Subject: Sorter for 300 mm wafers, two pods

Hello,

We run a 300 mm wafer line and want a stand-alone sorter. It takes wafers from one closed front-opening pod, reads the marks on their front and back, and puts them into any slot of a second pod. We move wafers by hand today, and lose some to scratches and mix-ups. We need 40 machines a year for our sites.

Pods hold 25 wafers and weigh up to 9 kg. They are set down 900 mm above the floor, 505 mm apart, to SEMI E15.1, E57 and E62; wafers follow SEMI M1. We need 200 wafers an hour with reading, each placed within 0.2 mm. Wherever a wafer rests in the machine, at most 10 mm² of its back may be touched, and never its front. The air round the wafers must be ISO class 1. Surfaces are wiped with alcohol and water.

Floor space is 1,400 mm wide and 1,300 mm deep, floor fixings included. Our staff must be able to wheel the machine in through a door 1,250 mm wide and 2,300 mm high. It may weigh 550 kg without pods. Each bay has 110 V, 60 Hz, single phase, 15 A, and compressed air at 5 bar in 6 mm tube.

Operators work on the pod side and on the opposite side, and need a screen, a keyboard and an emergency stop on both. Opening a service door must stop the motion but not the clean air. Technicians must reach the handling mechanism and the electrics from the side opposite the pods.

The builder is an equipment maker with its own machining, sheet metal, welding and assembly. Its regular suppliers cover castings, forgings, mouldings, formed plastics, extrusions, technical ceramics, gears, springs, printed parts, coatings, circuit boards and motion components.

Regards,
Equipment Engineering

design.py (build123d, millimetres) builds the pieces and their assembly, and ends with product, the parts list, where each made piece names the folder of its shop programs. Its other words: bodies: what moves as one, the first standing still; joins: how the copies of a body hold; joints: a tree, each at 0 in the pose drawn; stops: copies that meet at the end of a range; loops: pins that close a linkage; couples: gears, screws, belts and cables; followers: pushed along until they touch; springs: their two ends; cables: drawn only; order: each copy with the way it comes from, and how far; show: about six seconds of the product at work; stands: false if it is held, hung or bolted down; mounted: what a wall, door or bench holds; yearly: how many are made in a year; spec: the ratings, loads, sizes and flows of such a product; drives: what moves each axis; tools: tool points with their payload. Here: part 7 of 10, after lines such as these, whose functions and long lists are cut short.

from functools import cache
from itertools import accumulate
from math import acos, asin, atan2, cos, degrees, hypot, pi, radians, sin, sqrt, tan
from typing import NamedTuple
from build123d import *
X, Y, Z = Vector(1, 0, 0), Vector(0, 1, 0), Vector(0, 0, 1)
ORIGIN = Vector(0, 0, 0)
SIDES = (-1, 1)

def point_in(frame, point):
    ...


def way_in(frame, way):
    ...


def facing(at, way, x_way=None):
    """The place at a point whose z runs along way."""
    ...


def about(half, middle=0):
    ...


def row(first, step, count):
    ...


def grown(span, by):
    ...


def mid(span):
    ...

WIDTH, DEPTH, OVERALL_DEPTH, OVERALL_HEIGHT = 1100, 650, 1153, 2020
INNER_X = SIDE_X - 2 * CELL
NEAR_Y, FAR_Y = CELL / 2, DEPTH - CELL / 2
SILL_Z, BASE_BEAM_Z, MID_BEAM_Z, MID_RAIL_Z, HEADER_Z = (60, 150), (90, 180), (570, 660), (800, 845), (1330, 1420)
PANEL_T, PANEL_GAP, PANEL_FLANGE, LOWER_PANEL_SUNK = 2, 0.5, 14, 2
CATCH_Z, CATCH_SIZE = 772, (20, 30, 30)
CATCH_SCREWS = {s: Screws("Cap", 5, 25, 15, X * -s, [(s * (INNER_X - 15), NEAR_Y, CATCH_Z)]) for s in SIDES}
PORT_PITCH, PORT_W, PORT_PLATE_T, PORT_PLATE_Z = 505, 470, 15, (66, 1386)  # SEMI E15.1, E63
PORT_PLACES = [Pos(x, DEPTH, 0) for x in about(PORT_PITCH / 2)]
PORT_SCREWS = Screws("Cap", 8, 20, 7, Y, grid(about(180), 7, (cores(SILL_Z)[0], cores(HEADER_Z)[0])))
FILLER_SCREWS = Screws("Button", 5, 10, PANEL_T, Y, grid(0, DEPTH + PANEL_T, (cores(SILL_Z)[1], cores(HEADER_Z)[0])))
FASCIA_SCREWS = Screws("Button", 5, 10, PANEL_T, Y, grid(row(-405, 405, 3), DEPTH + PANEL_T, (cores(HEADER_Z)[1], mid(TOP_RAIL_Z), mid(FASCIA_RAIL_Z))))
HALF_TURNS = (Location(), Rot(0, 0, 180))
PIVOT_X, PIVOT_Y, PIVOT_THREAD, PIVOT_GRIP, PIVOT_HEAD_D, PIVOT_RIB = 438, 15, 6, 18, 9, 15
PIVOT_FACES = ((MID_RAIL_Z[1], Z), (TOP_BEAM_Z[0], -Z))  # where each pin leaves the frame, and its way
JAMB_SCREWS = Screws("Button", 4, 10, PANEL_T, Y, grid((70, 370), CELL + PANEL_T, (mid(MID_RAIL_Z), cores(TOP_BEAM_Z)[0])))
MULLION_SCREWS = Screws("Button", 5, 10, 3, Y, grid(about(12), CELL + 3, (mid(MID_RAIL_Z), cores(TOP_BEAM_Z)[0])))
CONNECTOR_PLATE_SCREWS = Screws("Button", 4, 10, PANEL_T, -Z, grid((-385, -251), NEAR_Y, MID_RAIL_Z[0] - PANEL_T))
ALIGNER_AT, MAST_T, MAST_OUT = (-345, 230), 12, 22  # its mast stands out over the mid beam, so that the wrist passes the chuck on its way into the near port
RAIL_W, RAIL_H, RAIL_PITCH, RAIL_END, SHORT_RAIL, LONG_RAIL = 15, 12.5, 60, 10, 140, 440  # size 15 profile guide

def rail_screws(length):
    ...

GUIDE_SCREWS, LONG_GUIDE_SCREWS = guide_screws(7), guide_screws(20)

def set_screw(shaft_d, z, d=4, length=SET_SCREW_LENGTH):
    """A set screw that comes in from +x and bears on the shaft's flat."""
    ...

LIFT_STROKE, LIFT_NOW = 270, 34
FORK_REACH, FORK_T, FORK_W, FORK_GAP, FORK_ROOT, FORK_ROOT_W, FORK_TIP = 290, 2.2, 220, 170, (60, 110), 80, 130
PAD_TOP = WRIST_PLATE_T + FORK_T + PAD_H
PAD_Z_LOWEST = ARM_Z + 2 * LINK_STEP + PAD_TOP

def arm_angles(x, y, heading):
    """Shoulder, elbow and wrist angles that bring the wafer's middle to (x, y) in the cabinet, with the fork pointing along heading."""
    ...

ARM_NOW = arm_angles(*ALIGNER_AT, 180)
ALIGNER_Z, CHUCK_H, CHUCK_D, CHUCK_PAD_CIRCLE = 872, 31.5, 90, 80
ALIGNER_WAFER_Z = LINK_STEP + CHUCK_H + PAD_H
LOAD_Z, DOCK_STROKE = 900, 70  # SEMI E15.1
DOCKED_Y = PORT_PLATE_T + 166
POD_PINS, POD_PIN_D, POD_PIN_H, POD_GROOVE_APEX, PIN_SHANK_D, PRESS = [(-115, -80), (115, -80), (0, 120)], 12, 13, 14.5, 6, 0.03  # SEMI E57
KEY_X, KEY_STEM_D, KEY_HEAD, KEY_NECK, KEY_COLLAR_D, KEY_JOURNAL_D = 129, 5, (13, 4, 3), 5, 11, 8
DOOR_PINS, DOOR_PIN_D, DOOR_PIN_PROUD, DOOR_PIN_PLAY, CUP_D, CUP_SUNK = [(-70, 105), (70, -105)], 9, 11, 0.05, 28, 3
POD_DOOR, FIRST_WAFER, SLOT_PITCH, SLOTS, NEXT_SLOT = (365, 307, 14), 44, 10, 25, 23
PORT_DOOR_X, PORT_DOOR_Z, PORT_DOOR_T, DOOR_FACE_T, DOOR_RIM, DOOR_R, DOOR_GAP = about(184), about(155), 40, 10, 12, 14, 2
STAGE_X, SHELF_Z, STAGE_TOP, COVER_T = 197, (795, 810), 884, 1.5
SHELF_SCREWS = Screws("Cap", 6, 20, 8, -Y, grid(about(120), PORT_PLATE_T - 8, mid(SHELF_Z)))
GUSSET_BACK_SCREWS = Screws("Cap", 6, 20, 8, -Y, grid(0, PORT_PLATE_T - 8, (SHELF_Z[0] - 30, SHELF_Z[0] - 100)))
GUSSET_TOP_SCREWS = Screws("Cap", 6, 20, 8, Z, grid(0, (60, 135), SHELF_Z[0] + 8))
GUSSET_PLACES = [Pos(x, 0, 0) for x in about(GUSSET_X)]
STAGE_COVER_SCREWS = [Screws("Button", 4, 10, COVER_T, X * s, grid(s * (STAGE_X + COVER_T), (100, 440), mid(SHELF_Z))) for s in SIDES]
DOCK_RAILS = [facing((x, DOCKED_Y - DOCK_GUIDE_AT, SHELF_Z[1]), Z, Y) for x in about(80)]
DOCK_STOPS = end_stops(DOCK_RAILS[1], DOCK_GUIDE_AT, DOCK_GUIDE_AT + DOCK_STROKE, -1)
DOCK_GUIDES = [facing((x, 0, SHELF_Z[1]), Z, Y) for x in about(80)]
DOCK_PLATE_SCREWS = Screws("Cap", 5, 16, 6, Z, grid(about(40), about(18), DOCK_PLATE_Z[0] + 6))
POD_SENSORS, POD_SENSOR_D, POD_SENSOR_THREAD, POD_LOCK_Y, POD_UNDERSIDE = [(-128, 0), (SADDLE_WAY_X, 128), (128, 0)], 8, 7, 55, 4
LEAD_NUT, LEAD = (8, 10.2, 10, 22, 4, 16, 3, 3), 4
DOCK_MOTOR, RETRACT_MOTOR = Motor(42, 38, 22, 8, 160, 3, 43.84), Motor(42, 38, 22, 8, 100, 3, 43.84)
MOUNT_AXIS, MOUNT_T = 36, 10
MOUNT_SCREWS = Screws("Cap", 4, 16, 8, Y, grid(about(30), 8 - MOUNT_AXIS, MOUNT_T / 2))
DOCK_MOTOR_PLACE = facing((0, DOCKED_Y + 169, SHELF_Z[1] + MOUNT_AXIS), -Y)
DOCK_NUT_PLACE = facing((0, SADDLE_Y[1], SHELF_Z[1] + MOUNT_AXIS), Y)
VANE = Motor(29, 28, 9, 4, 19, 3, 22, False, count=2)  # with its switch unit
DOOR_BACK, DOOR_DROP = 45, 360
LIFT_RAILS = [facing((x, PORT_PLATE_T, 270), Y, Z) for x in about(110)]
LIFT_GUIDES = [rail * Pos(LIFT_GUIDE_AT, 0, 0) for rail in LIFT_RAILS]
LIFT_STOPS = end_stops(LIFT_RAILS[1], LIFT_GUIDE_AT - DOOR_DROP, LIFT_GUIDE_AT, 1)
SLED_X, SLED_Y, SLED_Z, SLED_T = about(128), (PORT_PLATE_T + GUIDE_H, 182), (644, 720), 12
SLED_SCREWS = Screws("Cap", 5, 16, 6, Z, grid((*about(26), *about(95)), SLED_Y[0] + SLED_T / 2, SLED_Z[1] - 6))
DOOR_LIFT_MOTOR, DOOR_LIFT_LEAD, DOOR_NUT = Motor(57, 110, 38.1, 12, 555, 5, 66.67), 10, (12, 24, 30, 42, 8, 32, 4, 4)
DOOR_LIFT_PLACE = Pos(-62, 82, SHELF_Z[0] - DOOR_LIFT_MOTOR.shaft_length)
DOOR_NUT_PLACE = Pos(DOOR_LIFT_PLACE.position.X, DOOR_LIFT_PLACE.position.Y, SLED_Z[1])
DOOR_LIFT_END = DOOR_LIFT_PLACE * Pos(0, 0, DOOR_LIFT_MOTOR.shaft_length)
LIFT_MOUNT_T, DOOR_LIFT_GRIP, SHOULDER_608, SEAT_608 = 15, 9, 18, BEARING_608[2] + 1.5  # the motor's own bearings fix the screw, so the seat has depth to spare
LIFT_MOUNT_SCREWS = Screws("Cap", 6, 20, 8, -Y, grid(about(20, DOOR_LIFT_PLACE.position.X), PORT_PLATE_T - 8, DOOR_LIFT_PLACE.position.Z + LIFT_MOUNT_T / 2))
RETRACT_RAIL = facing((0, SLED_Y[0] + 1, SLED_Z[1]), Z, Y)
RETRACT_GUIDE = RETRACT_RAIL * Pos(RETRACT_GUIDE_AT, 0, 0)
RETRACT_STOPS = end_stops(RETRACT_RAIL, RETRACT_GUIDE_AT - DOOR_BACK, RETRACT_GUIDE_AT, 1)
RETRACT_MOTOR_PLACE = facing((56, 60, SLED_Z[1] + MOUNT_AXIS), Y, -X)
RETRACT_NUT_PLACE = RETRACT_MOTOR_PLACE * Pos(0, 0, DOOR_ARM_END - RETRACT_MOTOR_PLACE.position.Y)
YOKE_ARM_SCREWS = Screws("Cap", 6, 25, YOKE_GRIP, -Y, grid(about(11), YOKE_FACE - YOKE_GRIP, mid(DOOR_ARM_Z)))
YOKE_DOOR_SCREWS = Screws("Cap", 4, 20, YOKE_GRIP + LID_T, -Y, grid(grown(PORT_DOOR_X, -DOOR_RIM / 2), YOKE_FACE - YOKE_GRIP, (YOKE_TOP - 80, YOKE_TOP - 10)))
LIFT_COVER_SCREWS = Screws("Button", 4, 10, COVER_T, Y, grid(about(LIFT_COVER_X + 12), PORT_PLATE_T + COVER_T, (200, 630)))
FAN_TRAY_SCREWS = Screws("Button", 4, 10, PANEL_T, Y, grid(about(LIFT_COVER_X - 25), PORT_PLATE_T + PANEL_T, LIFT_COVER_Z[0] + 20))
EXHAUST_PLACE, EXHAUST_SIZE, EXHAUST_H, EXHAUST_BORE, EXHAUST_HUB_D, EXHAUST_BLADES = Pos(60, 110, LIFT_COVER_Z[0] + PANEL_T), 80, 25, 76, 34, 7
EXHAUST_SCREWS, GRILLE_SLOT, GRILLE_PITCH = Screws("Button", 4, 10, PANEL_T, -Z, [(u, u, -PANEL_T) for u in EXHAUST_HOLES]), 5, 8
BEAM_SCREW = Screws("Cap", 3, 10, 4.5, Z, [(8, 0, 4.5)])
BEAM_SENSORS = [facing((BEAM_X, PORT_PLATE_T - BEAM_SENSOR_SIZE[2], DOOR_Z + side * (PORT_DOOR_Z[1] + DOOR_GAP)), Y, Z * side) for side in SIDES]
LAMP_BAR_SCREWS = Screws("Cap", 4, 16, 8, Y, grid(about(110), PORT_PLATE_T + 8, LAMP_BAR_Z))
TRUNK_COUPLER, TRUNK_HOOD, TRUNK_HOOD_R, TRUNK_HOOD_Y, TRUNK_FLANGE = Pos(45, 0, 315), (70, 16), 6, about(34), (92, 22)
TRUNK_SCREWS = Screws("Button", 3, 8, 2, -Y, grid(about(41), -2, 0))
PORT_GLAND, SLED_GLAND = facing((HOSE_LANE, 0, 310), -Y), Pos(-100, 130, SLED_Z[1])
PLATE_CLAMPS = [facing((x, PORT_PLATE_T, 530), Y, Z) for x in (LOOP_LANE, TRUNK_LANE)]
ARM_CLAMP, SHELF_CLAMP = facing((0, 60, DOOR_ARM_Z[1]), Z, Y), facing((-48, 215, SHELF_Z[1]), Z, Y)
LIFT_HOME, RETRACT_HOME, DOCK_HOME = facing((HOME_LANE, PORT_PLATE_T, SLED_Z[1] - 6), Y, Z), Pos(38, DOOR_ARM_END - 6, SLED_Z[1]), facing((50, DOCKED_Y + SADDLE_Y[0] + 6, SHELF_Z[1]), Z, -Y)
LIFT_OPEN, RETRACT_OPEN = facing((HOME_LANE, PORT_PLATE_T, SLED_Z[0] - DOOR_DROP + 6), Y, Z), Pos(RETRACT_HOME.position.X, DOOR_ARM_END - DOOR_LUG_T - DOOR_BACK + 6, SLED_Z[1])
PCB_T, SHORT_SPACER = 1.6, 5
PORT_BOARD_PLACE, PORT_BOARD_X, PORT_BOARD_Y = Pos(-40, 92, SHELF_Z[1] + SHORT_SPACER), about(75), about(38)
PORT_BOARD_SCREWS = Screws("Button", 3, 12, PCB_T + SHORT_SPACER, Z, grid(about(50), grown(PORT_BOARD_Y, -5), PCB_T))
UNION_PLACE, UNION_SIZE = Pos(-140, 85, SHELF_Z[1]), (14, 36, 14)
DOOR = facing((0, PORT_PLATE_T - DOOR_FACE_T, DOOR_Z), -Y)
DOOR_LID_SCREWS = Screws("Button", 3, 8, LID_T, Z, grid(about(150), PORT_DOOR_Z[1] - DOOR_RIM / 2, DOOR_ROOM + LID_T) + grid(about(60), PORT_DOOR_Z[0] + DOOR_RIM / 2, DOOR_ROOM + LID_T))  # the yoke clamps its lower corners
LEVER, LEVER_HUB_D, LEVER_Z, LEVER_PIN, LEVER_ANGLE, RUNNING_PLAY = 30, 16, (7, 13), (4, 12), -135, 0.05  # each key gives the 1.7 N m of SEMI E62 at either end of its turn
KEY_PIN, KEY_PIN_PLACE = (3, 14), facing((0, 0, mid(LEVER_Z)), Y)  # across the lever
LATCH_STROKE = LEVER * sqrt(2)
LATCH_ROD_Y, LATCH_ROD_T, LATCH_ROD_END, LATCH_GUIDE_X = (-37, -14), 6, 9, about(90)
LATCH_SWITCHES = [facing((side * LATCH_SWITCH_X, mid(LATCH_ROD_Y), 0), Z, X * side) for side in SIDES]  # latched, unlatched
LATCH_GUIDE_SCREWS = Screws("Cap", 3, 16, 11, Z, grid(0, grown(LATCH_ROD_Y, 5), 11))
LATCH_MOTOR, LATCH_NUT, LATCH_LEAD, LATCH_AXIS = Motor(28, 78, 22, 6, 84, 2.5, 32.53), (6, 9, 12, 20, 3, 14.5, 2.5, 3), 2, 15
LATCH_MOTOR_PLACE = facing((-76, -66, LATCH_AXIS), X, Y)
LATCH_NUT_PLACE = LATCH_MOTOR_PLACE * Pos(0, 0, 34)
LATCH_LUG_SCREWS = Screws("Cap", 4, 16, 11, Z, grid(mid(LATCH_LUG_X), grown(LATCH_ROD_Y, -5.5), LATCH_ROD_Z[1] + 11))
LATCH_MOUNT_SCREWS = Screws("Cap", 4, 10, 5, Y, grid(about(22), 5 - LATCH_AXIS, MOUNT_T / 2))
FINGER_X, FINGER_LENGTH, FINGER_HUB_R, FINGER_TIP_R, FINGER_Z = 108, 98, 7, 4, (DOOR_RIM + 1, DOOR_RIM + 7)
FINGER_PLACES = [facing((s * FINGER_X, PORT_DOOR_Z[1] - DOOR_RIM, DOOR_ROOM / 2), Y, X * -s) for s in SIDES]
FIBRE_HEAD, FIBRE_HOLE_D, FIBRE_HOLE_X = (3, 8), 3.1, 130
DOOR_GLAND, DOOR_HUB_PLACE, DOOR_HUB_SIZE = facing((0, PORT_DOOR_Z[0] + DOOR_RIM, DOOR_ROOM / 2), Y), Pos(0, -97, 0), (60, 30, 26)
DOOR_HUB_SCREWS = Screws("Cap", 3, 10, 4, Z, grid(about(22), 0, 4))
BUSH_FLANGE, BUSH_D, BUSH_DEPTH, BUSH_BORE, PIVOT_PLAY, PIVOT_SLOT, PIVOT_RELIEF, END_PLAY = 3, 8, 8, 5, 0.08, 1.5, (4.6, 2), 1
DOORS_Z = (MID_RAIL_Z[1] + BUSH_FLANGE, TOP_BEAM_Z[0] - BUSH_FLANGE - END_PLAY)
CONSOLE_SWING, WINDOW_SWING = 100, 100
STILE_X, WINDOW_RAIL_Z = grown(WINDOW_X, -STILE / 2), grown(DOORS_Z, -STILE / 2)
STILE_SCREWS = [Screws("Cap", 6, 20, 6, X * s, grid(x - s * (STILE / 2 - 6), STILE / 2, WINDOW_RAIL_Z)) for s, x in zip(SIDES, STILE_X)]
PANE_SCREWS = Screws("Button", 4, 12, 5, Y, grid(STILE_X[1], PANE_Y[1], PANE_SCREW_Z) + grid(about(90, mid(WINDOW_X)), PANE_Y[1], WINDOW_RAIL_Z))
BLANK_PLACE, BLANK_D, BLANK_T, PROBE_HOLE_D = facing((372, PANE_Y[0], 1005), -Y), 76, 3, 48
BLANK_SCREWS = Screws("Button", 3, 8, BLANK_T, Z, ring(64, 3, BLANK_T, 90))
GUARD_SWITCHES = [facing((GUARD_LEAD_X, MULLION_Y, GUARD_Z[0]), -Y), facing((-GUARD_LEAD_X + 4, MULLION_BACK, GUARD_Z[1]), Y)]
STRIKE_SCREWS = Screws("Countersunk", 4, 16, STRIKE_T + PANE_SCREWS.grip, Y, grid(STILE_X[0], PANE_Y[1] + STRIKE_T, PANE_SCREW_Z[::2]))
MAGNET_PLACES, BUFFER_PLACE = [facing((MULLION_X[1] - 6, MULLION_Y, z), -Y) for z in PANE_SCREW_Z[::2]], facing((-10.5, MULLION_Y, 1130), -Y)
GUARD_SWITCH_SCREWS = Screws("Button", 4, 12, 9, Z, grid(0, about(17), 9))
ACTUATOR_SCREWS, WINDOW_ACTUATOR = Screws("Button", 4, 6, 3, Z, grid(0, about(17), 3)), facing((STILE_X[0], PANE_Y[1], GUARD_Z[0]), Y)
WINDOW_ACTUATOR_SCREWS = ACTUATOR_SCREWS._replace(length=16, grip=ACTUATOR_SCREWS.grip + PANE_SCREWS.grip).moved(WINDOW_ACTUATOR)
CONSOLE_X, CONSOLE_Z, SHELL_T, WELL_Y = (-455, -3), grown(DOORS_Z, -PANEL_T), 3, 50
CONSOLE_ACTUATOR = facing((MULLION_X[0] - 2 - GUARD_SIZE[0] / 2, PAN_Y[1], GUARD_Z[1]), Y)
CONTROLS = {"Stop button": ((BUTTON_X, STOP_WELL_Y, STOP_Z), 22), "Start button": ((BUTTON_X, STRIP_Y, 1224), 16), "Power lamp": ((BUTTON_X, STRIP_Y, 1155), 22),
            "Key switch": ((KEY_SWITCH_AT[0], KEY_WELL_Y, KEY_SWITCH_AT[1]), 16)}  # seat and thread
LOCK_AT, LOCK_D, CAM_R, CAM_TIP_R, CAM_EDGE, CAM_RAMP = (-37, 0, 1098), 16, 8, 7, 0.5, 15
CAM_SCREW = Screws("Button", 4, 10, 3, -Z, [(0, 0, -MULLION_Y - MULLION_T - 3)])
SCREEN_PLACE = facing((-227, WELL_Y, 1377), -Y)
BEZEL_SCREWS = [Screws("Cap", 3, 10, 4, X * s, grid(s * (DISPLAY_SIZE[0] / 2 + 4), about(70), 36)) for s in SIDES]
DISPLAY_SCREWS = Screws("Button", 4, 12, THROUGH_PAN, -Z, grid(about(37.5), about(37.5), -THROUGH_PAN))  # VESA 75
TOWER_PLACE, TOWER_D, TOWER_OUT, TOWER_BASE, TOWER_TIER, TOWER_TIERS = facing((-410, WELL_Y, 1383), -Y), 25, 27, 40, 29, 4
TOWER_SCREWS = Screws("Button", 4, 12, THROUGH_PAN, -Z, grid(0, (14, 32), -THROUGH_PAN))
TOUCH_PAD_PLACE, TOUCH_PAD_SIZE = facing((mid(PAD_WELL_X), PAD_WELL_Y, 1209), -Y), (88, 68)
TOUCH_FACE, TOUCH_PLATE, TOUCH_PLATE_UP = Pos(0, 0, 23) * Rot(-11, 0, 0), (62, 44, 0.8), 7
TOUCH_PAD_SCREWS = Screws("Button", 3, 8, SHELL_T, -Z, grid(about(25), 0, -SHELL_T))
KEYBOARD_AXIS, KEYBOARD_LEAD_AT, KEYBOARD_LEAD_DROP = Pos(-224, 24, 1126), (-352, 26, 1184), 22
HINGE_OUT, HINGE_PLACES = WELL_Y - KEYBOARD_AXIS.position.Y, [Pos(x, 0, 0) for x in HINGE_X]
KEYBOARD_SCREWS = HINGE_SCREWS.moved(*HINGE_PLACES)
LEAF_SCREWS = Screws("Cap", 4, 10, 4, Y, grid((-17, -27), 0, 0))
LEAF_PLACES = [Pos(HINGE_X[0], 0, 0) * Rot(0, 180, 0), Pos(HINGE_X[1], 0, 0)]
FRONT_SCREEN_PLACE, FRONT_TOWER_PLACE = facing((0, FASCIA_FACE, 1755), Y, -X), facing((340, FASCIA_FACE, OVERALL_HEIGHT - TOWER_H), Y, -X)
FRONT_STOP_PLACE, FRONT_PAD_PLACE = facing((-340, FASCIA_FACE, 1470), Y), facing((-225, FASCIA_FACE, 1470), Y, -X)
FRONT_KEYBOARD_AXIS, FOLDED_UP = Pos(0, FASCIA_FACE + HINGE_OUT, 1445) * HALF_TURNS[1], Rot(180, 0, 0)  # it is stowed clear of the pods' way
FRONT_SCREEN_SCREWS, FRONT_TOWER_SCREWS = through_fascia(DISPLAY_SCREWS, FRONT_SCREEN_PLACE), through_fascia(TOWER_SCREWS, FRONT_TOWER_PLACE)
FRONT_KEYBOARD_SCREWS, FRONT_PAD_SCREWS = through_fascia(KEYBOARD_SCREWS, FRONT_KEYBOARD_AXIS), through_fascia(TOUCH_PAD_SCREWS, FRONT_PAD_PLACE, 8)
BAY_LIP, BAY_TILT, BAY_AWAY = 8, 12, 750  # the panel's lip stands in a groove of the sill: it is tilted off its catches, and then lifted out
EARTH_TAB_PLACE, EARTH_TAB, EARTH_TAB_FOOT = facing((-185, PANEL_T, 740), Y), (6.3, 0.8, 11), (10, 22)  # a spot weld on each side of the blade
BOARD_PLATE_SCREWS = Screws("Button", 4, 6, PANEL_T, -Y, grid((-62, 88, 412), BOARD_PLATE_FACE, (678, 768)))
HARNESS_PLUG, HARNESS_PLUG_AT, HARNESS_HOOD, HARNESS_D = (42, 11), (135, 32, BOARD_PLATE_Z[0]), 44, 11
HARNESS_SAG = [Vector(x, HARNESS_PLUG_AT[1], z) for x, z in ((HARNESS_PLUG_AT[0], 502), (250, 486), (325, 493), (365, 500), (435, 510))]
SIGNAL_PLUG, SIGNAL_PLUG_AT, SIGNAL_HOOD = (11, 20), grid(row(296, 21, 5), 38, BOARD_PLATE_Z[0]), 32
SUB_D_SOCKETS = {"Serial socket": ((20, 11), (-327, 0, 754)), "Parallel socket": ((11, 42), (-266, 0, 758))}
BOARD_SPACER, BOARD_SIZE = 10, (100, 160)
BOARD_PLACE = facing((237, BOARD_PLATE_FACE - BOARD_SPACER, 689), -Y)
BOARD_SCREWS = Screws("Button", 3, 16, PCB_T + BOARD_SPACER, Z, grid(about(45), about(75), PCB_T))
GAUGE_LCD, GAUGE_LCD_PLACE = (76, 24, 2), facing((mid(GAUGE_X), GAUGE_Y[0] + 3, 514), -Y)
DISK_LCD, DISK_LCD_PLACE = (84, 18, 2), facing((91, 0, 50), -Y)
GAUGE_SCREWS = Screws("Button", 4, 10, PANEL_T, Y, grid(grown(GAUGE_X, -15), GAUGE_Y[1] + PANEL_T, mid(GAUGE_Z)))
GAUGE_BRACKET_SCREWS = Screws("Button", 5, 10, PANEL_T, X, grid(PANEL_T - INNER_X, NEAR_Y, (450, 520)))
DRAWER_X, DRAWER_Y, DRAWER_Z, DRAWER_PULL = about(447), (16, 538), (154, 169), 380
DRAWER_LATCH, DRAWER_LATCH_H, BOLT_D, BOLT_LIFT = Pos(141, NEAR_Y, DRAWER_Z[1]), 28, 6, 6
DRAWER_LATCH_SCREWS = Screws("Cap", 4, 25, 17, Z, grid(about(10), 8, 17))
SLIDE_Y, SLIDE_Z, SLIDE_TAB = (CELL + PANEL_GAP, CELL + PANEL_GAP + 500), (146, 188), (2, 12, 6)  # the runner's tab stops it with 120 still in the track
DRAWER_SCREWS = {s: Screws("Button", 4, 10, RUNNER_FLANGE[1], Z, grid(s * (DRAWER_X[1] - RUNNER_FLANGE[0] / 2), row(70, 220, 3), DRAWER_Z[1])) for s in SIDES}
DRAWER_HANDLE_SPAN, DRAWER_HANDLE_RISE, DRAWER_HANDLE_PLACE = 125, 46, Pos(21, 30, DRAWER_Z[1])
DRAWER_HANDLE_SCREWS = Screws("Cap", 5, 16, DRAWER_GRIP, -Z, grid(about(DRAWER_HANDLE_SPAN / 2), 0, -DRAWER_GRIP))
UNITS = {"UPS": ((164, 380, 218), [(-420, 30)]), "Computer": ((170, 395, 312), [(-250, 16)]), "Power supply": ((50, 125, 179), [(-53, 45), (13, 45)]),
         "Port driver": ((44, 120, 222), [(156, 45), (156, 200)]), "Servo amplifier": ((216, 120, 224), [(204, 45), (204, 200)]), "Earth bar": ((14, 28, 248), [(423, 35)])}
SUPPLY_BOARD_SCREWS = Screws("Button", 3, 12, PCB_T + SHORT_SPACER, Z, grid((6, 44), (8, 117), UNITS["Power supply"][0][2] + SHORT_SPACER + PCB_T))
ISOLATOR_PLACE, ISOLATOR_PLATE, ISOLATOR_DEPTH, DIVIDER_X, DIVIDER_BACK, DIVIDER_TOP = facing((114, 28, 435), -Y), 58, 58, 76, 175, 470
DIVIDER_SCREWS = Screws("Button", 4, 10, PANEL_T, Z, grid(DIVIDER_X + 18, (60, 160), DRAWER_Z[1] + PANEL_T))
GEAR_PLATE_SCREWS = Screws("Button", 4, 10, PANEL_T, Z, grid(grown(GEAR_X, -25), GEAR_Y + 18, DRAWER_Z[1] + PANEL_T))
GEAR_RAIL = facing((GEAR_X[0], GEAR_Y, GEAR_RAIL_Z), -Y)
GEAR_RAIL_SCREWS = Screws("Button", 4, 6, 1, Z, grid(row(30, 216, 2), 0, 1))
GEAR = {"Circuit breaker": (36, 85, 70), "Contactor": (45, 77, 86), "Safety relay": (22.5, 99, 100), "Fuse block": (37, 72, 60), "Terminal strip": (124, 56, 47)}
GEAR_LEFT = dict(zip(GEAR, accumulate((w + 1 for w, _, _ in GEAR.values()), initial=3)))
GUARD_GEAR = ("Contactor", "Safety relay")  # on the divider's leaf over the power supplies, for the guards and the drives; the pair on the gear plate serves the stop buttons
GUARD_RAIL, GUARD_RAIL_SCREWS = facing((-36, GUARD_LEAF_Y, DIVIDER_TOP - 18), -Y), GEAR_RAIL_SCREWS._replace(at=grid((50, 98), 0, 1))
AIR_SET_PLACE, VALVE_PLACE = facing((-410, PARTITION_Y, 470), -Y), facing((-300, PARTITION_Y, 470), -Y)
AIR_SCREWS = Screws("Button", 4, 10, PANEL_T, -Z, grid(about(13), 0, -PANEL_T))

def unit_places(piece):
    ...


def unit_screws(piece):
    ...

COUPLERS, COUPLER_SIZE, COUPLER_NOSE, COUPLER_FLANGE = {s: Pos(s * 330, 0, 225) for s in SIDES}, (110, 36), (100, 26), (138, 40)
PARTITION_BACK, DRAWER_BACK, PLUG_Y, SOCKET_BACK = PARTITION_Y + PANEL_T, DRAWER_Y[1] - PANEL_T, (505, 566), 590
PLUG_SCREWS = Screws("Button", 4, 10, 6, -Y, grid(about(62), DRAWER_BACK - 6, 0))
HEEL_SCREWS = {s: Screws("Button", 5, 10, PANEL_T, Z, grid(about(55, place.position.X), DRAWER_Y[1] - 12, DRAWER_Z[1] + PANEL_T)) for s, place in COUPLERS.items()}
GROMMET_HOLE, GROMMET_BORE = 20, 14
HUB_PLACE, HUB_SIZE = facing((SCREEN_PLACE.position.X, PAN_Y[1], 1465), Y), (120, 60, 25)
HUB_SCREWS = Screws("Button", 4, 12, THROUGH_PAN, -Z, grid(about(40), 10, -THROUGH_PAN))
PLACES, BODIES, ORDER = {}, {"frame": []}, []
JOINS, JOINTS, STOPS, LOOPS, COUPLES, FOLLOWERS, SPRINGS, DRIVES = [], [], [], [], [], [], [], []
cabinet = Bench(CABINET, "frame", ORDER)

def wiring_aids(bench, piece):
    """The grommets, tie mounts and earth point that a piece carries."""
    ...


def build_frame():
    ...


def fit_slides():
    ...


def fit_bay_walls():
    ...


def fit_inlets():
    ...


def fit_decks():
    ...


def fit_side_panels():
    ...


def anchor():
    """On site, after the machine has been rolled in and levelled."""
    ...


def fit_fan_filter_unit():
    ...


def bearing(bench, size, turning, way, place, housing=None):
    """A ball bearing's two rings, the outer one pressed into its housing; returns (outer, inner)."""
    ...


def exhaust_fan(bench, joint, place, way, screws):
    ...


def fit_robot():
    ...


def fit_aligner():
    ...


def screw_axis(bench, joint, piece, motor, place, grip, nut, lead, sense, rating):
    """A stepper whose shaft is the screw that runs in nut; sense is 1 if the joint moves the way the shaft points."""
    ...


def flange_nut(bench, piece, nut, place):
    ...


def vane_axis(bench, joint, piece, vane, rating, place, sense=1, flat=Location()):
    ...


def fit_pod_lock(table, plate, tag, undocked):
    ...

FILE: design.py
def build_port_door(port, tag, undocked):
    door = port.aside(f"door {tag} back", DOOR)
    body, latch = door.put("Port door", Z * 50), f"latch {tag}"
    outward = [facing((x, y, CUP_SUNK - DOOR_FACE_T), -Z) for x, y in DOOR_PINS]
    door.put("Door pin", Z * -20, *outward, join=("press", body))
    door.put("Suction cup" if undocked else "Suction cup on pod", Z * -20, *outward, join=("glue", body))
    door.put("Rim seal", Z * -20, join=("glue", body))
    door.put("Key bush", Z * 50, *[Pos(x, 0, 2 - DOOR_FACE_T) for x in about(KEY_X)], join=("press", body))
    door.put("Cable gland", [Y * 15, Z * 50], DOOR_GLAND)
    door.put("Door hub", Z * 50, DOOR_HUB_PLACE)
    door.screw(DOOR_HUB_SCREWS.moved(DOOR_HUB_PLACE), sunk=DOOR_HUB_SIZE[2])
    door.put("Latch switch", Z * 50, *LATCH_SWITCHES)
    rack = door.aside()
    rack.on(latch).put("Latch rod", Z * 50)
    rack.on(latch).put("Latch lug", Z * 50)
    rack.on(latch).screw(LATCH_LUG_SCREWS, sunk=8)
    nut = flange_nut(rack.on(latch), "Latch nut", LATCH_NUT, LATCH_NUT_PLACE)
    motor = rack.aside()
    motor.put("Latch motor mount", Z * 50, LATCH_MOTOR_PLACE)
    screw_axis(motor, latch, "Latch", LATCH_MOTOR, LATCH_MOTOR_PLACE, MOUNT_T, nut, LATCH_LEAD, 1, (240, 320, 12))
    rack.mount(f"latch motor {tag}", motor, X * -90)
    door.mount(f"latch drive {tag}", rack, Z * 50)
    guides = [Pos(x, 0, 0) for x in LATCH_GUIDE_X]
    door.put("Latch guide", Z * 50, *guides)
    door.screw(LATCH_GUIDE_SCREWS.moved(*guides), LATCH_MOUNT_SCREWS.moved(LATCH_MOTOR_PLACE))
    door.joint(latch, "slide", (0, mid(LATCH_ROD_Y), LATCH_ROD_T / 2), X, (0, round(LATCH_STROKE, 2)))
    for number, side in enumerate(SIDES, 1):
        name = f"key {tag}{number}"
        key = door.on(name, Pos(side * KEY_X, 0, 0))
        stem = key.put("Latch key", Z * -40)
        lever = key.on(place=Rot(0, 0, LEVER_ANGLE))
        lever.put("Lever pin", Z * 40, Pos(LEVER, 0, LEVER_Z[1] - LEVER_PIN[1]), join=("press", lever.put("Key lever", Z * 40)))
        lever.put("Key pin", [Y * 20, Z * 40], KEY_PIN_PLACE * Pos(0, 0, -KEY_PIN[1] / 2), join=("press", stem))
        door.joint(name, "hinge", (side * KEY_X, 0, -4), Z)
        LOOPS.append({"type": "slot", "between": [latch, name], "at": lever.point((LEVER, 0, LATCH_ROD_T / 2)), "axis": door.way(Z), "along": door.way(Y)})
        finger = vane_axis(door, f"mapper {tag}{number}", "Vane actuator", VANE, (0.12, 0.15, 180), FINGER_PLACES[number - 1], -side, HALF_TURNS[1])
        finger.put("Mapper fibre head", Y * 20, facing((FINGER_LENGTH, -FIBRE_HEAD[1] / 2, mid(FINGER_Z)), Y), join=("glue", finger.put("Mapper finger", Z * 20)))
        finger.screw(set_screw(VANE.shaft_d, mid(FINGER_Z), 3, 4).moved(HALF_TURNS[1]))
    door.put("Port door lid", Z * 20)
    door.screw(DOOR_LID_SCREWS)
    return door

def build_door_lift(port, tag):
    down, back = f"door {tag} down", f"door {tag} back"
    port.put("Long rail", Y * 30, *LIFT_RAILS)
    port.screw(rail_screws(LONG_RAIL).moved(*LIFT_RAILS))
    sled, arm = port.on(down), port.on(back)
    sled.put("Guide block", Z * 80, *LIFT_GUIDES)
    port.put("End stop", Y * 30, *LIFT_STOPS)
    port.put("Home switch", Y * 30, LIFT_HOME, LIFT_OPEN)
    port.put("Cable clamp", Y * 30, PLATE_CLAMPS[0])
    port.put("Trunk clamp", Y * 30, PLATE_CLAMPS[1])
    port.put("Trunk coupler", Y * -50, TRUNK_COUPLER)
    port.screw(TRUNK_SCREWS.moved(TRUNK_COUPLER))
    port.put("Cable gland", Y * -30, PORT_GLAND)
    sled.put("Sled back", Y * 30)
    sled.screw(GUIDE_SCREWS.moved(*LIFT_GUIDES))
    sled.put("Sled table", Z * 30)
    sled.screw(SLED_SCREWS)
    sled.put("Short rail", Z * 30, RETRACT_RAIL)
    sled.screw(rail_screws(SHORT_RAIL).moved(RETRACT_RAIL))
    sled.put("End stop", Z * 30, RETRACT_STOPS[0])
    sled.put("Home switch", Z * 30, RETRACT_HOME, RETRACT_OPEN)
    sled.put("Cable gland", Z * 30, SLED_GLAND)
    lift_nut = flange_nut(sled, "Door lift nut", DOOR_NUT, DOOR_NUT_PLACE)
    slider = arm.aside()
    slider.put("Guide block", Z * 30, RETRACT_GUIDE)
    slider.put("Door arm", Z * 30)
    slider.screw(LONG_GUIDE_SCREWS.moved(RETRACT_GUIDE))
    motor = sled.aside()
    motor.put("Motor mount", Z * 30, RETRACT_MOTOR_PLACE)
    screw_axis(motor, back, "Retract", RETRACT_MOTOR, RETRACT_MOTOR_PLACE, MOUNT_T, flange_nut(slider, "Lead nut", LEAD_NUT, RETRACT_NUT_PLACE), LEAD, -1, (120, 180, 50))
    sled.mount(f"retract motor {tag}", motor, Z * 50)
    sled.screw(MOUNT_SCREWS.moved(RETRACT_MOTOR_PLACE))
    sled.mount(f"door arm {tag}", slider, Y * 230)
    sled.put("End stop", Z * 60, RETRACT_STOPS[1])
    port.put("Lift mount", Y * 30, DOOR_LIFT_PLACE)
    port.screw(LIFT_MOUNT_SCREWS)
    screw_axis(port, down, "Door lift", DOOR_LIFT_MOTOR, DOOR_LIFT_PLACE, DOOR_LIFT_GRIP, lift_nut, DOOR_LIFT_LEAD, -1, (400, 700, 200, True))
    outer, inner = bearing(port, 608, down + " screw", Z * 20, DOOR_LIFT_END)
    JOINS.append([inner, DRIVES[-1]["by"][1], "press"])
    port.joint(down, "slide", (0, SLED_Y[0], SLED_Z[0]), -Z, (0, DOOR_DROP), after={back: DOOR_BACK})
    sled.joint(back, "slide", RETRACT_GUIDE.position, -Y, (0, DOOR_BACK))
    return outer


def fit_port(tag, place, undocked):
    port, dock = cabinet.aside(place=place), f"dock {tag}"
    port.put("Port plate", Y * 30)
    port.put("Beam sensor", Y * 20, *BEAM_SENSORS)
    port.screw(BEAM_SCREW.moved(*BEAM_SENSORS), sunk=4)
    port.put("Port shelf", Z * 30, join=("glue", build_door_lift(port, tag)))  # retaining compound
    port.screw(SHELF_SCREWS)
    port.put("Shelf gusset", Z * -30, *GUSSET_PLACES)
    port.screw(GUSSET_BACK_SCREWS.moved(*GUSSET_PLACES), GUSSET_TOP_SCREWS.moved(*GUSSET_PLACES))
    port.put("Short rail", Z * 30, *DOCK_RAILS)
    port.screw(rail_screws(SHORT_RAIL).moved(*DOCK_RAILS))
    stage = port.on(dock, Pos(0, DOCKED_Y + undocked, 0))
    stage.put("Guide block", Y * 150, *DOCK_GUIDES)
    port.put("End stop", Z * 30, *DOCK_STOPS)
    port.put("Home switch", Z * 30, DOCK_HOME)
    port.put("Cable clamp", Z * 30, SHELF_CLAMP)
    port.put("Tube union", Z * 30, UNION_PLACE)
    board = port.on(place=PORT_BOARD_PLACE)
    board.put("Short spacer", Z * 20, *[Pos(x, y, -SHORT_SPACER) for x, y, _ in PORT_BOARD_SCREWS.at])
    board.put("Port board", Z * 50)
    board.screw(PORT_BOARD_SCREWS)
    stage.put("Dock saddle", Z * 30)
    stage.screw(LONG_GUIDE_SCREWS.moved(*DOCK_GUIDES))
    nut = flange_nut(stage, "Lead nut", LEAD_NUT, DOCK_NUT_PLACE)
    port.put("Motor mount", Z * 30, DOCK_MOTOR_PLACE)
    port.screw(MOUNT_SCREWS.moved(DOCK_MOTOR_PLACE))
    screw_axis(port, dock, "Dock", DOCK_MOTOR, DOCK_MOTOR_PLACE, MOUNT_T, nut, LEAD, 1, (120, 180, 50))
    port.joint(dock, "slide", (0, DOCKED_Y, SHELF_Z[1]), -Y, (undocked - DOCK_STROKE, undocked))
    port.put("Stage cover", Z * 120)
    port.screw(*STAGE_COVER_SCREWS)
    table = stage.aside()
    plate = table.put("Dock plate", Z * 30)
    table.put("Pod pin", Z * 30, *[Pos(x, y, LOAD_Z) for x, y in POD_PINS], join=("press", plate))
    table.put("Pod sensor", Z * 30, *[Pos(x, y, LOAD_Z) for x, y in POD_SENSORS])
    fit_pod_lock(table, plate, tag, undocked)
    port.mount(f"dock plate {tag}", table, Z * 50)
    stage.screw(DOCK_PLATE_SCREWS)
    tray = port.aside()
    tray.put("Fan tray", Z * 30)
    exhaust_fan(tray, f"exhaust {tag}", EXHAUST_PLACE, Z * 40, EXHAUST_SCREWS)
    port.mount(f"fan tray {tag}", tray, Z * -60)
    port.screw(FAN_TRAY_SCREWS)
    port.put("Lift cover", [Z * -10, Y * 500])
    port.screw(LIFT_COVER_SCREWS)
    port.put("Lamp bar", Y * 30)
    port.screw(LAMP_BAR_SCREWS)
    door = build_port_door(port, tag, undocked)._replace(frame=port.frame)
    door.put("Door yoke", Y * -30)
    door.screw(YOKE_DOOR_SCREWS)
    port.mount(f"port door {tag}", door, Y * -80)
    port.on(door.body).screw(YOKE_ARM_SCREWS)
    cabinet.mount(f"port {tag}", port, Y * 150)
    cabinet.screw(PORT_SCREWS.moved(place))


def load_pod(tag, place, hand):
    pod = cabinet.aside(f"dock {tag}", place * Pos(0, DOCKED_Y, LOAD_Z))
    shell = pod.put("Pod", Z * 30)
    pod.put("Wafer", Y * -330, *[Pos(0, 0, z) for k, z in enumerate(row(FIRST_WAFER, SLOT_PITCH, SLOTS), 1) if k > NEXT_SLOT], join=("rests", shell))
    lid = cabinet.on(f"door {tag} back", place * DOOR)
    door = lid.put("Pod door", Z * -60)
    drawn_back = [name for body in (lid.body, f"latch {tag}", f"latch {tag} screw", f"key {tag}1", f"key {tag}2", f"mapper {tag}1", f"mapper {tag}2") for name in BODIES[body]]
    cabinet.mount("pod", pod, [Z * 30, Y * 400], aside={name: cabinet.way(Y * -DOOR_BACK) for name in drawn_back})
    JOINS.extend([door, name, "rests"] for name in BODIES[lid.body] if name.startswith("Door pin"))
    wafer = hand.put("Wafer", [Z * 6, X * -60, Z * 30, Y * -150, X * -300, Z * 900], Pos(FORK_REACH, 0, PAD_TOP))
    JOINS.extend([wafer, name, "rests"] for name in BODIES[hand.body] if name.startswith("Wafer pad"))


def screen(bench, name, place, screws):
    unit = bench.aside(place=place)
    unit.put("Display", Z * 50)
    unit.put("Screen bezel", Z * 50)
    unit.screw(*BEZEL_SCREWS)
    bench.mount(name, unit, way_in(place, Z) * 80)
    bench.screw(screws)


def control(bench, piece, d, place, panel_t):
    """A control goes in from the front, and its ring nut from behind."""
    seat, backing = bench.on(place=place), piece == "Stop button"
    if backing:
        seat.put("Stop backing", Z * 40)
    seat.put(piece, Z * 70, Pos(0, 0, int(backing)))
    seat.put(f"Ring nut M{d}", Z * -70, Pos(0, 0, -panel_t - 4))


def touch_pad(bench, place, screws):
    bench.on(place=place).unit("Touch pad", "Touch plate", bench.body, Z * 50, moving_place=TOUCH_FACE * Pos(0, TOUCH_PLATE_UP, -1.5))
    bench.screw(screws)


def keyboard(bench, name, axis, screws, stowed=Location()):
    """Its tray hangs from two torque hinges, unless it is stowed otherwise, and swings out to lie level."""
    wall = bench.on(place=axis)
    flap = wall.aside(name, stowed)
    tray = flap.put("Keyboard tray", Y * -30)
    flap.put("Keyboard", Y * -30)
    flap.put("Keyboard mask", Y * -30, join=("glue", tray))
    for barrel, leaf in zip(HINGE_PLACES, LEAF_PLACES):
        hinge = flap.on(bench.body).unit("Hinge barrel", "Hinge leaf", name, Y * 60, stowed.inverse() * barrel, leaf)
        flap.screw(LEAF_SCREWS.moved(leaf))
    wall.mount(name, flap, Y * -70)
    bench.screw(screws)
    wall.joint(name, "hinge", ORIGIN, way_in(stowed, Z).cross(Y), (0, 90), holds_by=hinge)


def hang(name, door, leaf, side, swing, shuts_between):
    """Bushes go in the door, the door in its opening, and the pins through the frame."""
    x = side * PIVOT_X
    for z, way in zip(grown(DOORS_Z, BUSH_FLANGE), (Z, -Z)):
        door.put("Pivot bush", way * -20, facing((x, PIVOT_Y, z), way), join=("press", leaf))
    cabinet.mount(name, door, Y * -120)
    for z, way in PIVOT_FACES:
        cabinet.put("Pivot pin", way * -110, facing((x, PIVOT_Y, z - way.Z * PIVOT_GRIP), way))
    cabinet.joint(name, "hinge", (x, PIVOT_Y, DOORS_Z[0]), Z * side, (0, swing), holds_by="hand", **({"after": {"door lock": 90}} if side < 0 else {}))
    STOPS.append({"joint": name, "at": 0, "between": shuts_between})


def fit_doors():
    window = cabinet.aside("window door")
    window.put("Window rail", Z * 50, Location(), Pos(0, 0, WINDOW_RAIL_Z[1] - WINDOW_RAIL_Z[0]))
    window.put("Latch stile", X * -50)
    stile = window.put("Hinge stile", X * 50)
    window.screw(*STILE_SCREWS)
    window.put("Pane", Y * 30)
    window.put("Pane blank", Y * -50, BLANK_PLACE)
    window.screw(PANE_SCREWS, BLANK_SCREWS.moved(BLANK_PLACE))
    strike = window.put("Strike disc", Y * 30, *[facing(p, Y) for p in STRIKE_SCREWS.at])
    window.put("Guard actuator", Y * 30, WINDOW_ACTUATOR)
    window.screw(STRIKE_SCREWS, WINDOW_ACTUATOR_SCREWS)
    hang("window door", window, stile, 1, WINDOW_SWING, [strike, "Door magnet-1"])

    console = cabinet.aside("console door")
    console.put("Console shell", Y * -50)
    for piece, (at, d) in CONTROLS.items():
        control(console, piece, d, facing(at, -Y), SHELL_T)
    lock = console.on(place=facing(LOCK_AT, -Y))
    barrel, spindle = lock.unit("Lock barrel", "Lock spindle", "door lock", Z * 80)
    lock.put(f"Ring nut M{LOCK_D}", Z * -70, Pos(0, 0, -SHELL_T - 4))
    touch_pad(console, TOUCH_PAD_PLACE, TOUCH_PAD_SCREWS.moved(TOUCH_PAD_PLACE))
    pan = console.put("Console pan", Y * 70)
    wiring_aids(console, "Console pan")
    console.put("Guard actuator", Y * 30, CONSOLE_ACTUATOR)
    console.screw(ACTUATOR_SCREWS.moved(CONSOLE_ACTUATOR))
    console.put("Console hub", Y * 40, HUB_PLACE)
    console.screw(HUB_SCREWS.moved(HUB_PLACE))
    lock.on("door lock").put("Lock cam", Z * -20)
    lock.on("door lock").screw(CAM_SCREW)
    lock.joint("door lock", "hinge", (0, 0, -10), Z, (0, 90), holds_by=[barrel, spindle])
    screen(console, "rear screen", SCREEN_PLACE, DISPLAY_SCREWS.moved(SCREEN_PLACE))
    console.put("Lamp tower", Y * -70, TOWER_PLACE)
    console.screw(TOWER_SCREWS.moved(TOWER_PLACE))
    keyboard(console, "keyboard", KEYBOARD_AXIS, KEYBOARD_SCREWS.moved(KEYBOARD_AXIS))
    hang("console door", console, pan, -1, CONSOLE_SWING, [pan, "Door buffer-1"])

    mullion = cabinet.aside()
    strip = mullion.put("Mullion", Y * 60)
    mullion.put("Console seal", Y * -30, join=("glue", strip))
    mullion.put("Door buffer", Y * -30, BUFFER_PLACE, join=("glue", strip))
    mullion.put("Door magnet", Y * -30, *MAGNET_PLACES)
    for place in GUARD_SWITCHES:
        mullion.put("Guard switch", way_in(place, Z) * 40, place)
        mullion.screw(GUARD_SWITCH_SCREWS.moved(place))
    cabinet.mount("mullion", mullion, [X * 20, Y * 30, Z * 900])
    cabinet.screw(MULLION_SCREWS, via=[Y * 35, Z * 900])
    jamb = cabinet.aside()
    jamb.put("Window seal", Y * -30, join=("glue", jamb.put("Window jamb", Y * 30)))
    cabinet.mount("jamb", jamb, [Y * 40, Z * 1250])
    cabinet.screw(JAMB_SCREWS, via=[Y * 20, Z * 900])


def fit_fascia():
    fascia = cabinet.aside()
    fascia.put("Fascia", Y * 50)
    screen(fascia, "front screen", FRONT_SCREEN_PLACE, FRONT_SCREEN_SCREWS)
    keyboard(fascia, "front keyboard", FRONT_KEYBOARD_AXIS, FRONT_KEYBOARD_SCREWS, FOLDED_UP)
    touch_pad(fascia, FRONT_PAD_PLACE, FRONT_PAD_SCREWS)
    control(fascia, "Stop button", 22, FRONT_STOP_PLACE, PANEL_T)
    fascia.put("Lamp tower", Y * 50, FRONT_TOWER_PLACE)
    fascia.screw(FRONT_TOWER_SCREWS)
    cabinet.mount("fascia", fascia, Y * 80)
    cabinet.screw(FASCIA_SCREWS)
    cabinet.put("Port filler", Y * 50)
    cabinet.screw(FILLER_SCREWS)


def fit_bay_wall_parts():
    for piece, place in (("Air set", AIR_SET_PLACE), ("Valve block", VALVE_PLACE)):
        cabinet.put(piece, Y * -600, place)
    cabinet.screw(AIR_SCREWS.moved(AIR_SET_PLACE, VALVE_PLACE))
    plate = cabinet.aside()
    shelf = plate.put("Board plate", Y * -80)
    wiring_aids(plate, "Board plate")
    plate.put("Harness plug", Z * -30, Pos(HARNESS_PLUG_AT), join=("snap", shelf))
    plate.put("Signal plug", Z * -30, *map(Pos, SIGNAL_PLUG_AT[:4]), join=("snap", shelf))
    board = plate.on(place=BOARD_PLACE)
    board.put("Board spacer", Z * 20, *[Pos(x, y, -BOARD_SPACER) for x, y, _ in BOARD_SCREWS.at])
    board.put("Processor module", Z * 20, join=("solder", board.put("Interface board", Z * 20)))
    board.screw(BOARD_SCREWS)
    cabinet.mount("board plate", plate, Y * -100)
    cabinet.screw(BOARD_PLATE_SCREWS)
    panel = cabinet.put("Connector plate", Y * -60)
    for piece in ("Network socket", *SUB_D_SOCKETS):
        cabinet.put(piece, Y * -60, join=("snap", panel))
    cabinet.screw(CONNECTOR_PLATE_SCREWS)
    cabinet.put("Gauge bracket", Y * -100)
    cabinet.screw(GAUGE_BRACKET_SCREWS)
    cabinet.unit("Pressure gauge", "Gauge display", "frame", Y * -100, moving_place=GAUGE_LCD_PLACE)
    cabinet.screw(GAUGE_SCREWS)


def fit_catches():
    for side in SIDES:
        cabinet.put("Panel catch", Y * -60, facing((side * (INNER_X - PANEL_T), NEAR_Y, CATCH_Z), X * -side))
        cabinet.screw(CATCH_SCREWS[side], sunk=4, via=[Y * -60])


def gear_row(drawer, piece, place, screws, devices):
    """A mounting rail with what snaps onto it."""
    gear = drawer.on(place=place)
    rail = gear.put(piece, Z * 50)
    gear.screw(screws)
    for device in devices:
        gear.put(device, Z * 50, Pos(GEAR_LEFT[device], 0, 0), join=("snap", rail))


def fit_drawer():
    drawer = cabinet.aside("drawer")
    tray = drawer.put("Drawer", Z * 50)
    wiring_aids(drawer, "Drawer")
    drawer.put("Plug bracket", Z * 50)
    drawer.put("Gear plate", Z * 50)
    drawer.screw(GEAR_PLATE_SCREWS, *HEEL_SCREWS.values())
    drawer.put("Drawer plug", [Y * -40, Z * 300], *COUPLERS.values())
    drawer.screw(PLUG_SCREWS.moved(*COUPLERS.values()))
    gear_row(drawer, "Gear rail", GEAR_RAIL, GEAR_RAIL_SCREWS, GEAR)
    for piece in UNITS:
        places = unit_places(piece)
        if piece == "Computer":
            drawer.unit(piece, "Disk display", drawer.body, Z * 400, places[0], places[0] * DISK_LCD_PLACE)
        else:
            drawer.put(piece, Z * 400, *places)
        drawer.screw(unit_screws(piece).moved(*places))
    for place in unit_places("Power supply"):
        supply, top = drawer.on(place=place), UNITS["Power supply"][0][2]
        supply.put("Short spacer", Z * 20, *[Pos(x, y, top) for x, y, _ in SUPPLY_BOARD_SCREWS.at])
        supply.put("Supply board", Z * 150, Pos(0, 0, top + SHORT_SPACER))
        supply.screw(SUPPLY_BOARD_SCREWS)
    drawer.put("Drawer handle", Z * 400, DRAWER_HANDLE_PLACE)
    drawer.put("Divider", Z * 400)
    drawer.screw(DRAWER_HANDLE_SCREWS.moved(DRAWER_HANDLE_PLACE), DIVIDER_SCREWS)
    gear_row(drawer, "Short gear rail", GUARD_RAIL, GUARD_RAIL_SCREWS, GUARD_GEAR)
    switch = drawer.on(place=ISOLATOR_PLACE)
    switch.joint("isolator", "hinge", ORIGIN, -Z, (0, 90), holds_by=switch.unit("Isolator", "Isolator knob", "isolator", Z * 50))
    switch.put("Isolator contacts", Z * -30)
    cabinet.mount("drawer", drawer, Y * -600)
    drawer = cabinet.on("drawer")
    drawer.screw(*DRAWER_SCREWS.values(), via=[Y * -600])
    case, bolt = drawer.unit("Drawer latch", "Drawer bolt", "drawer bolt", [Z * 30, Y * -60], DRAWER_LATCH)
    drawer.screw(DRAWER_LATCH_SCREWS.moved(DRAWER_LATCH), sunk=12, via=[Y * -60])
    drawer.joint("drawer bolt", "slide", DRAWER_LATCH.position + Z * 10, Z, (0, BOLT_LIFT), holds_by="hand")
    STOPS.extend({"joint": "drawer bolt", "at": at, "between": [bolt, case]} for at in (0, BOLT_LIFT))
    cabinet.joint("drawer", "slide", (0, mid(SLIDE_Y), mid(SLIDE_Z)), -Y, (0, DRAWER_PULL), after={"bay panel.turn": BAY_TILT, "bay panel.slide": BAY_AWAY, "drawer bolt": BOLT_LIFT})
    STOPS.append({"joint": "drawer", "at": 0, "between": [tray, "Robot foot-1"]})
    STOPS.append({"joint": "drawer", "at": DRAWER_PULL, "between": ["Slide runner-1", "Slide track-1"]})
    cabinet.put("Cable tie", None, *[facing((a + b) / 2, (b - a).normalized(), -Y) * Rot(0, 0, -45) for a, b in zip(HARNESS_SAG, HARNESS_SAG[1:-1])], in_place="tied")


def fit_bay_panel():
    cover, heel, tilted = cabinet.aside("bay panel"), (0, 2 * PANEL_T, SILL_Z[1] + 2 * PANEL_T), way_in(Rot(BAY_TILT, 0, 0), Z)
    panel = cover.put("Bay panel", Y * -60)
    cover.put("Earth tab", Y * 20, EARTH_TAB_PLACE, join=("weld", panel))
    cabinet.mount("bay panel", cover, [tilted * 20, Y * -60], turn={"at": cabinet.point(heel), "axis": cabinet.way(X), "angle": BAY_TILT})
    cabinet.joint("bay panel", "turn-slide", heel, tilted, about=cabinet.way(X), range={"turn": [0, BAY_TILT], "slide": [0, BAY_AWAY]},
                  after={"bay panel.turn": BAY_TILT}, comes_out=True, holds_by="hand")
    STOPS.append({"joint": "bay panel.turn", "at": 0, "between": [panel, "Panel catch-1"]})
    STOPS.append({"joint": "bay panel.turn", "at": BAY_TILT, "between": [panel, "Service sill-1"]})


build_frame()
fit_slides()
fit_bay_walls()
fit_bay_wall_parts()
fork_bench = fit_robot()
fit_decks()
fit_aligner()
fit_port("A", PORT_PLACES[0], DOCK_STROKE)
fit_port("B", PORT_PLACES[1], 0)
load_pod("B", PORT_PLACES[1], fork_bench)
fit_doors()
fit_catches()
fit_drawer()
fit_bay_panel()
fit_fan_filter_unit()
fit_fascia()
fit_inlets()
fit_side_panels()
anchor()


def arm_to(x, y, heading):
    return {name: round(angle - now, 2) for name, angle, now in zip(("shoulder", "elbow", "wrist"), arm_angles(x, y, heading), ARM_NOW)}

def show():
    x, wrist_y, pod_y = PORT_PITCH / 2, 185, DEPTH + DOCKED_Y
    slot = LOAD_Z + FIRST_WAFER + (NEXT_SLOT - 1) * SLOT_PITCH - PAD_Z_LOWEST - LIFT_NOW
    out = [arm_to(u, ALIGNER_AT[1], 180) for u in row(ALIGNER_AT[0] + 45, 60, 4)]
    swing = [arm_to(x + FORK_REACH * cos(radians(a)), y + FORK_REACH * sin(radians(a)), a) for a, y in ((170, 220), (145, 195), (115, wrist_y), (90, wrist_y))]
    into = [arm_to(x, wrist_y + FORK_REACH + (pod_y - wrist_y - FORK_REACH) * k / 8, 90) for k in range(1, 9)]
    mappers, fans = [f"mapper {tag}{number}" for tag in "AB" for number in (1, 2)], ["fan A", "fan B", "exhaust A", "exhaust B", "exhaust robot"]
    steps = [
        {"move": {"door lock": 90, "keyboard": 90, "front keyboard": 90, "pod lock A": 90, "pod lock B": 90}, "seconds": 0.6},
        {"move": {"window door": 90, "console door": 90, "dock A": DOCK_STROKE, "latch B": round(LATCH_STROKE, 2), "lift": round(ALIGNER_Z + ALIGNER_WAFER_Z - PAD_Z_LOWEST - LIFT_NOW, 1)}, "seconds": 1},
        {"move": {"door B back": DOOR_BACK, "door A back": DOOR_BACK, "latch A": round(LATCH_STROKE, 2), "chuck": 360}, "seconds": 0.6},
        {"move": {"door B down": 35, "door A down": 35, "lift": 0}, "seconds": 0.3},
        {"move": dict.fromkeys(mappers, 90), "seconds": 0.3},
        {"move": {"door B down": 290, "door A down": 290}, "seconds": 0.9},
        {"move": dict.fromkeys(mappers, 0), "seconds": 0.3},
        *[{"move": {**move, "door B down": DOOR_DROP, "door A down": DOOR_DROP}, "seconds": 0.25, "steady": True} for move in out],
        *[{"move": {**move, "lift": (slot + 3) * k / len(swing)}, "seconds": 0.3, "steady": True} for k, move in enumerate(swing, 1)],
        *[{"move": move, "seconds": 0.12, "steady": True} for move in into],
        {"move": {"lift": slot + 0.1}, "seconds": 0.3}]
    for step, elapsed in zip(steps, accumulate(step["seconds"] for step in steps)):
        step["move"].update(dict.fromkeys(fans, round(360 * elapsed)))
    return steps


# ======== Cables and tubes, in the cabinet's datum ========

BLACK, GREY, WHITE, YELLOW, BLUE, EARTH, AIR = "black rubber", "#8a8d90 plastic", "#e4e0d2 plastic", "#d6b25a plastic", "#3a6ea8 plastic", "#9bb53a plastic", "#4aa3d8 plastic"


def to(x=None, y=None, z=None):
    """The next corner of a route."""
    return x, y, z


class Corner(NamedTuple):
    at: Vector = ORIGIN
    body: str = "frame"
    radius: float = 0


def corners_of(route, last=Corner()):
    """A route is corners; a body's name or a radius among them holds for those after it."""
    corners = []
    for item in route:
        if isinstance(item, (str, int, float)):
            last = last._replace(**{"body" if isinstance(item, str) else "radius": item})
        else:
            last = item if isinstance(item, Corner) else last._replace(at=Vector([old if new is None else new for new, old in zip(item, last.at)]))
            corners.append(last)
    return corners


def cable(d, finish, *route, bend=3.5, datum=Location()):
    """Corners are rounded to their radius, or else to bend diameters, as far as their legs allow."""
    corners, bench, through = corners_of(route), cabinet.on(place=datum), []
    legs = [b.at - a.at for a, b in zip(corners, corners[1:])]
    tangents = [0, *[(c.radius or bend * d) * tan(radians(a.get_angle(b)) / 2) for c, a, b in zip(corners[1:], legs, legs[1:])], 0]
    for k, (start, end, leg) in enumerate(zip(corners, corners[1:], legs)):
        way, both = leg.normalized(), tangents[k] + tangents[k + 1]
        share = min(1, leg.length / both) if both else 0
        ends = [(start.body, start.at + way * (share * tangents[k])), (end.body, end.at - way * (share * tangents[k + 1]))]
        if leg.length - both < 2:
            ends = ends[1:] if k else ends[:1]
        through += [(on, p, way) for on, p in ends if not through or (p - through[-1][1]).length > 1]
    return {"d": d, "finish": finish, "through": [[on, [round(v, 2) for v in bench.point(p)], bench.way(way)] for on, p, way in through]}


def strands(sizes, *route, width=GROMMET_BORE, turn=0):
    """The corners of cables of these sizes that lie side by side round one route; turn rolls the bundle about its first leg."""
    corners = corners_of(route)
    ways = [(b.at - a.at).normalized() for a, b in zip(corners, corners[1:])]
    for k, d in enumerate(sizes):
        off, strand = way_in(facing(ORIGIN, ways[0]) * Rot(0, 0, turn + 360 * k / len(sizes)), X) * ((width - d) / 2), []
        for corner, before, after in zip(corners, ways[:1] + ways, ways + ways[-1:]):
            inward = off.dot(after) / (before.cross(after).length or 1)
            off -= before * (off.dot(after) / (1 + before.dot(after)))
            strand.append(Corner(corner.at + off, corner.body, corner.radius - inward))
            off -= after * off.dot(after)
        yield strand


def coil(place, radii, rise, corners):
    """The corners round an anticlockwise coil that starts on the x of place; rise is that of a quarter turn."""
    step = (radii[1] - radii[0]) / corners
    return [point_in(place * Rot(0, 0, 90 * k), (r, r + step, rise * k)) for k, r in enumerate(row(radii[0], step, corners))]


def terminal(piece, end, along, out=20, rail=GEAR_RAIL):
    """Where a wire enters a rail device from above (end 1) or below (-1): along from its left, out from the plate."""
    return point_in(rail, (GEAR_LEFT[piece] + along, end * GEAR[piece][1] / 2, out))


def jumper(start, z, end):
    """From one terminal to another, by way of that height."""
    return start, to(z=z), to(end.X, end.Y), end


def plug_way(side, column, level):
    """A cable's entry in a drawer plug: columns -2 to 2, levels -1 and 1."""
    return point_in(COUPLERS[side], (21 * column, PLUG_Y[0], 9 * level))


def socket_end(side, end, y, level):
    """A cable's entry in the left (end -1) or right end of a drawer socket: levels -1 to 1."""
    return point_in(COUPLERS[side], (end * COUPLER_SIZE[0] / 2, y, 12 * level))


def socket_top(side, x, y):
    return point_in(COUPLERS[side], (x, y, COUPLER_SIZE[1] / 2))
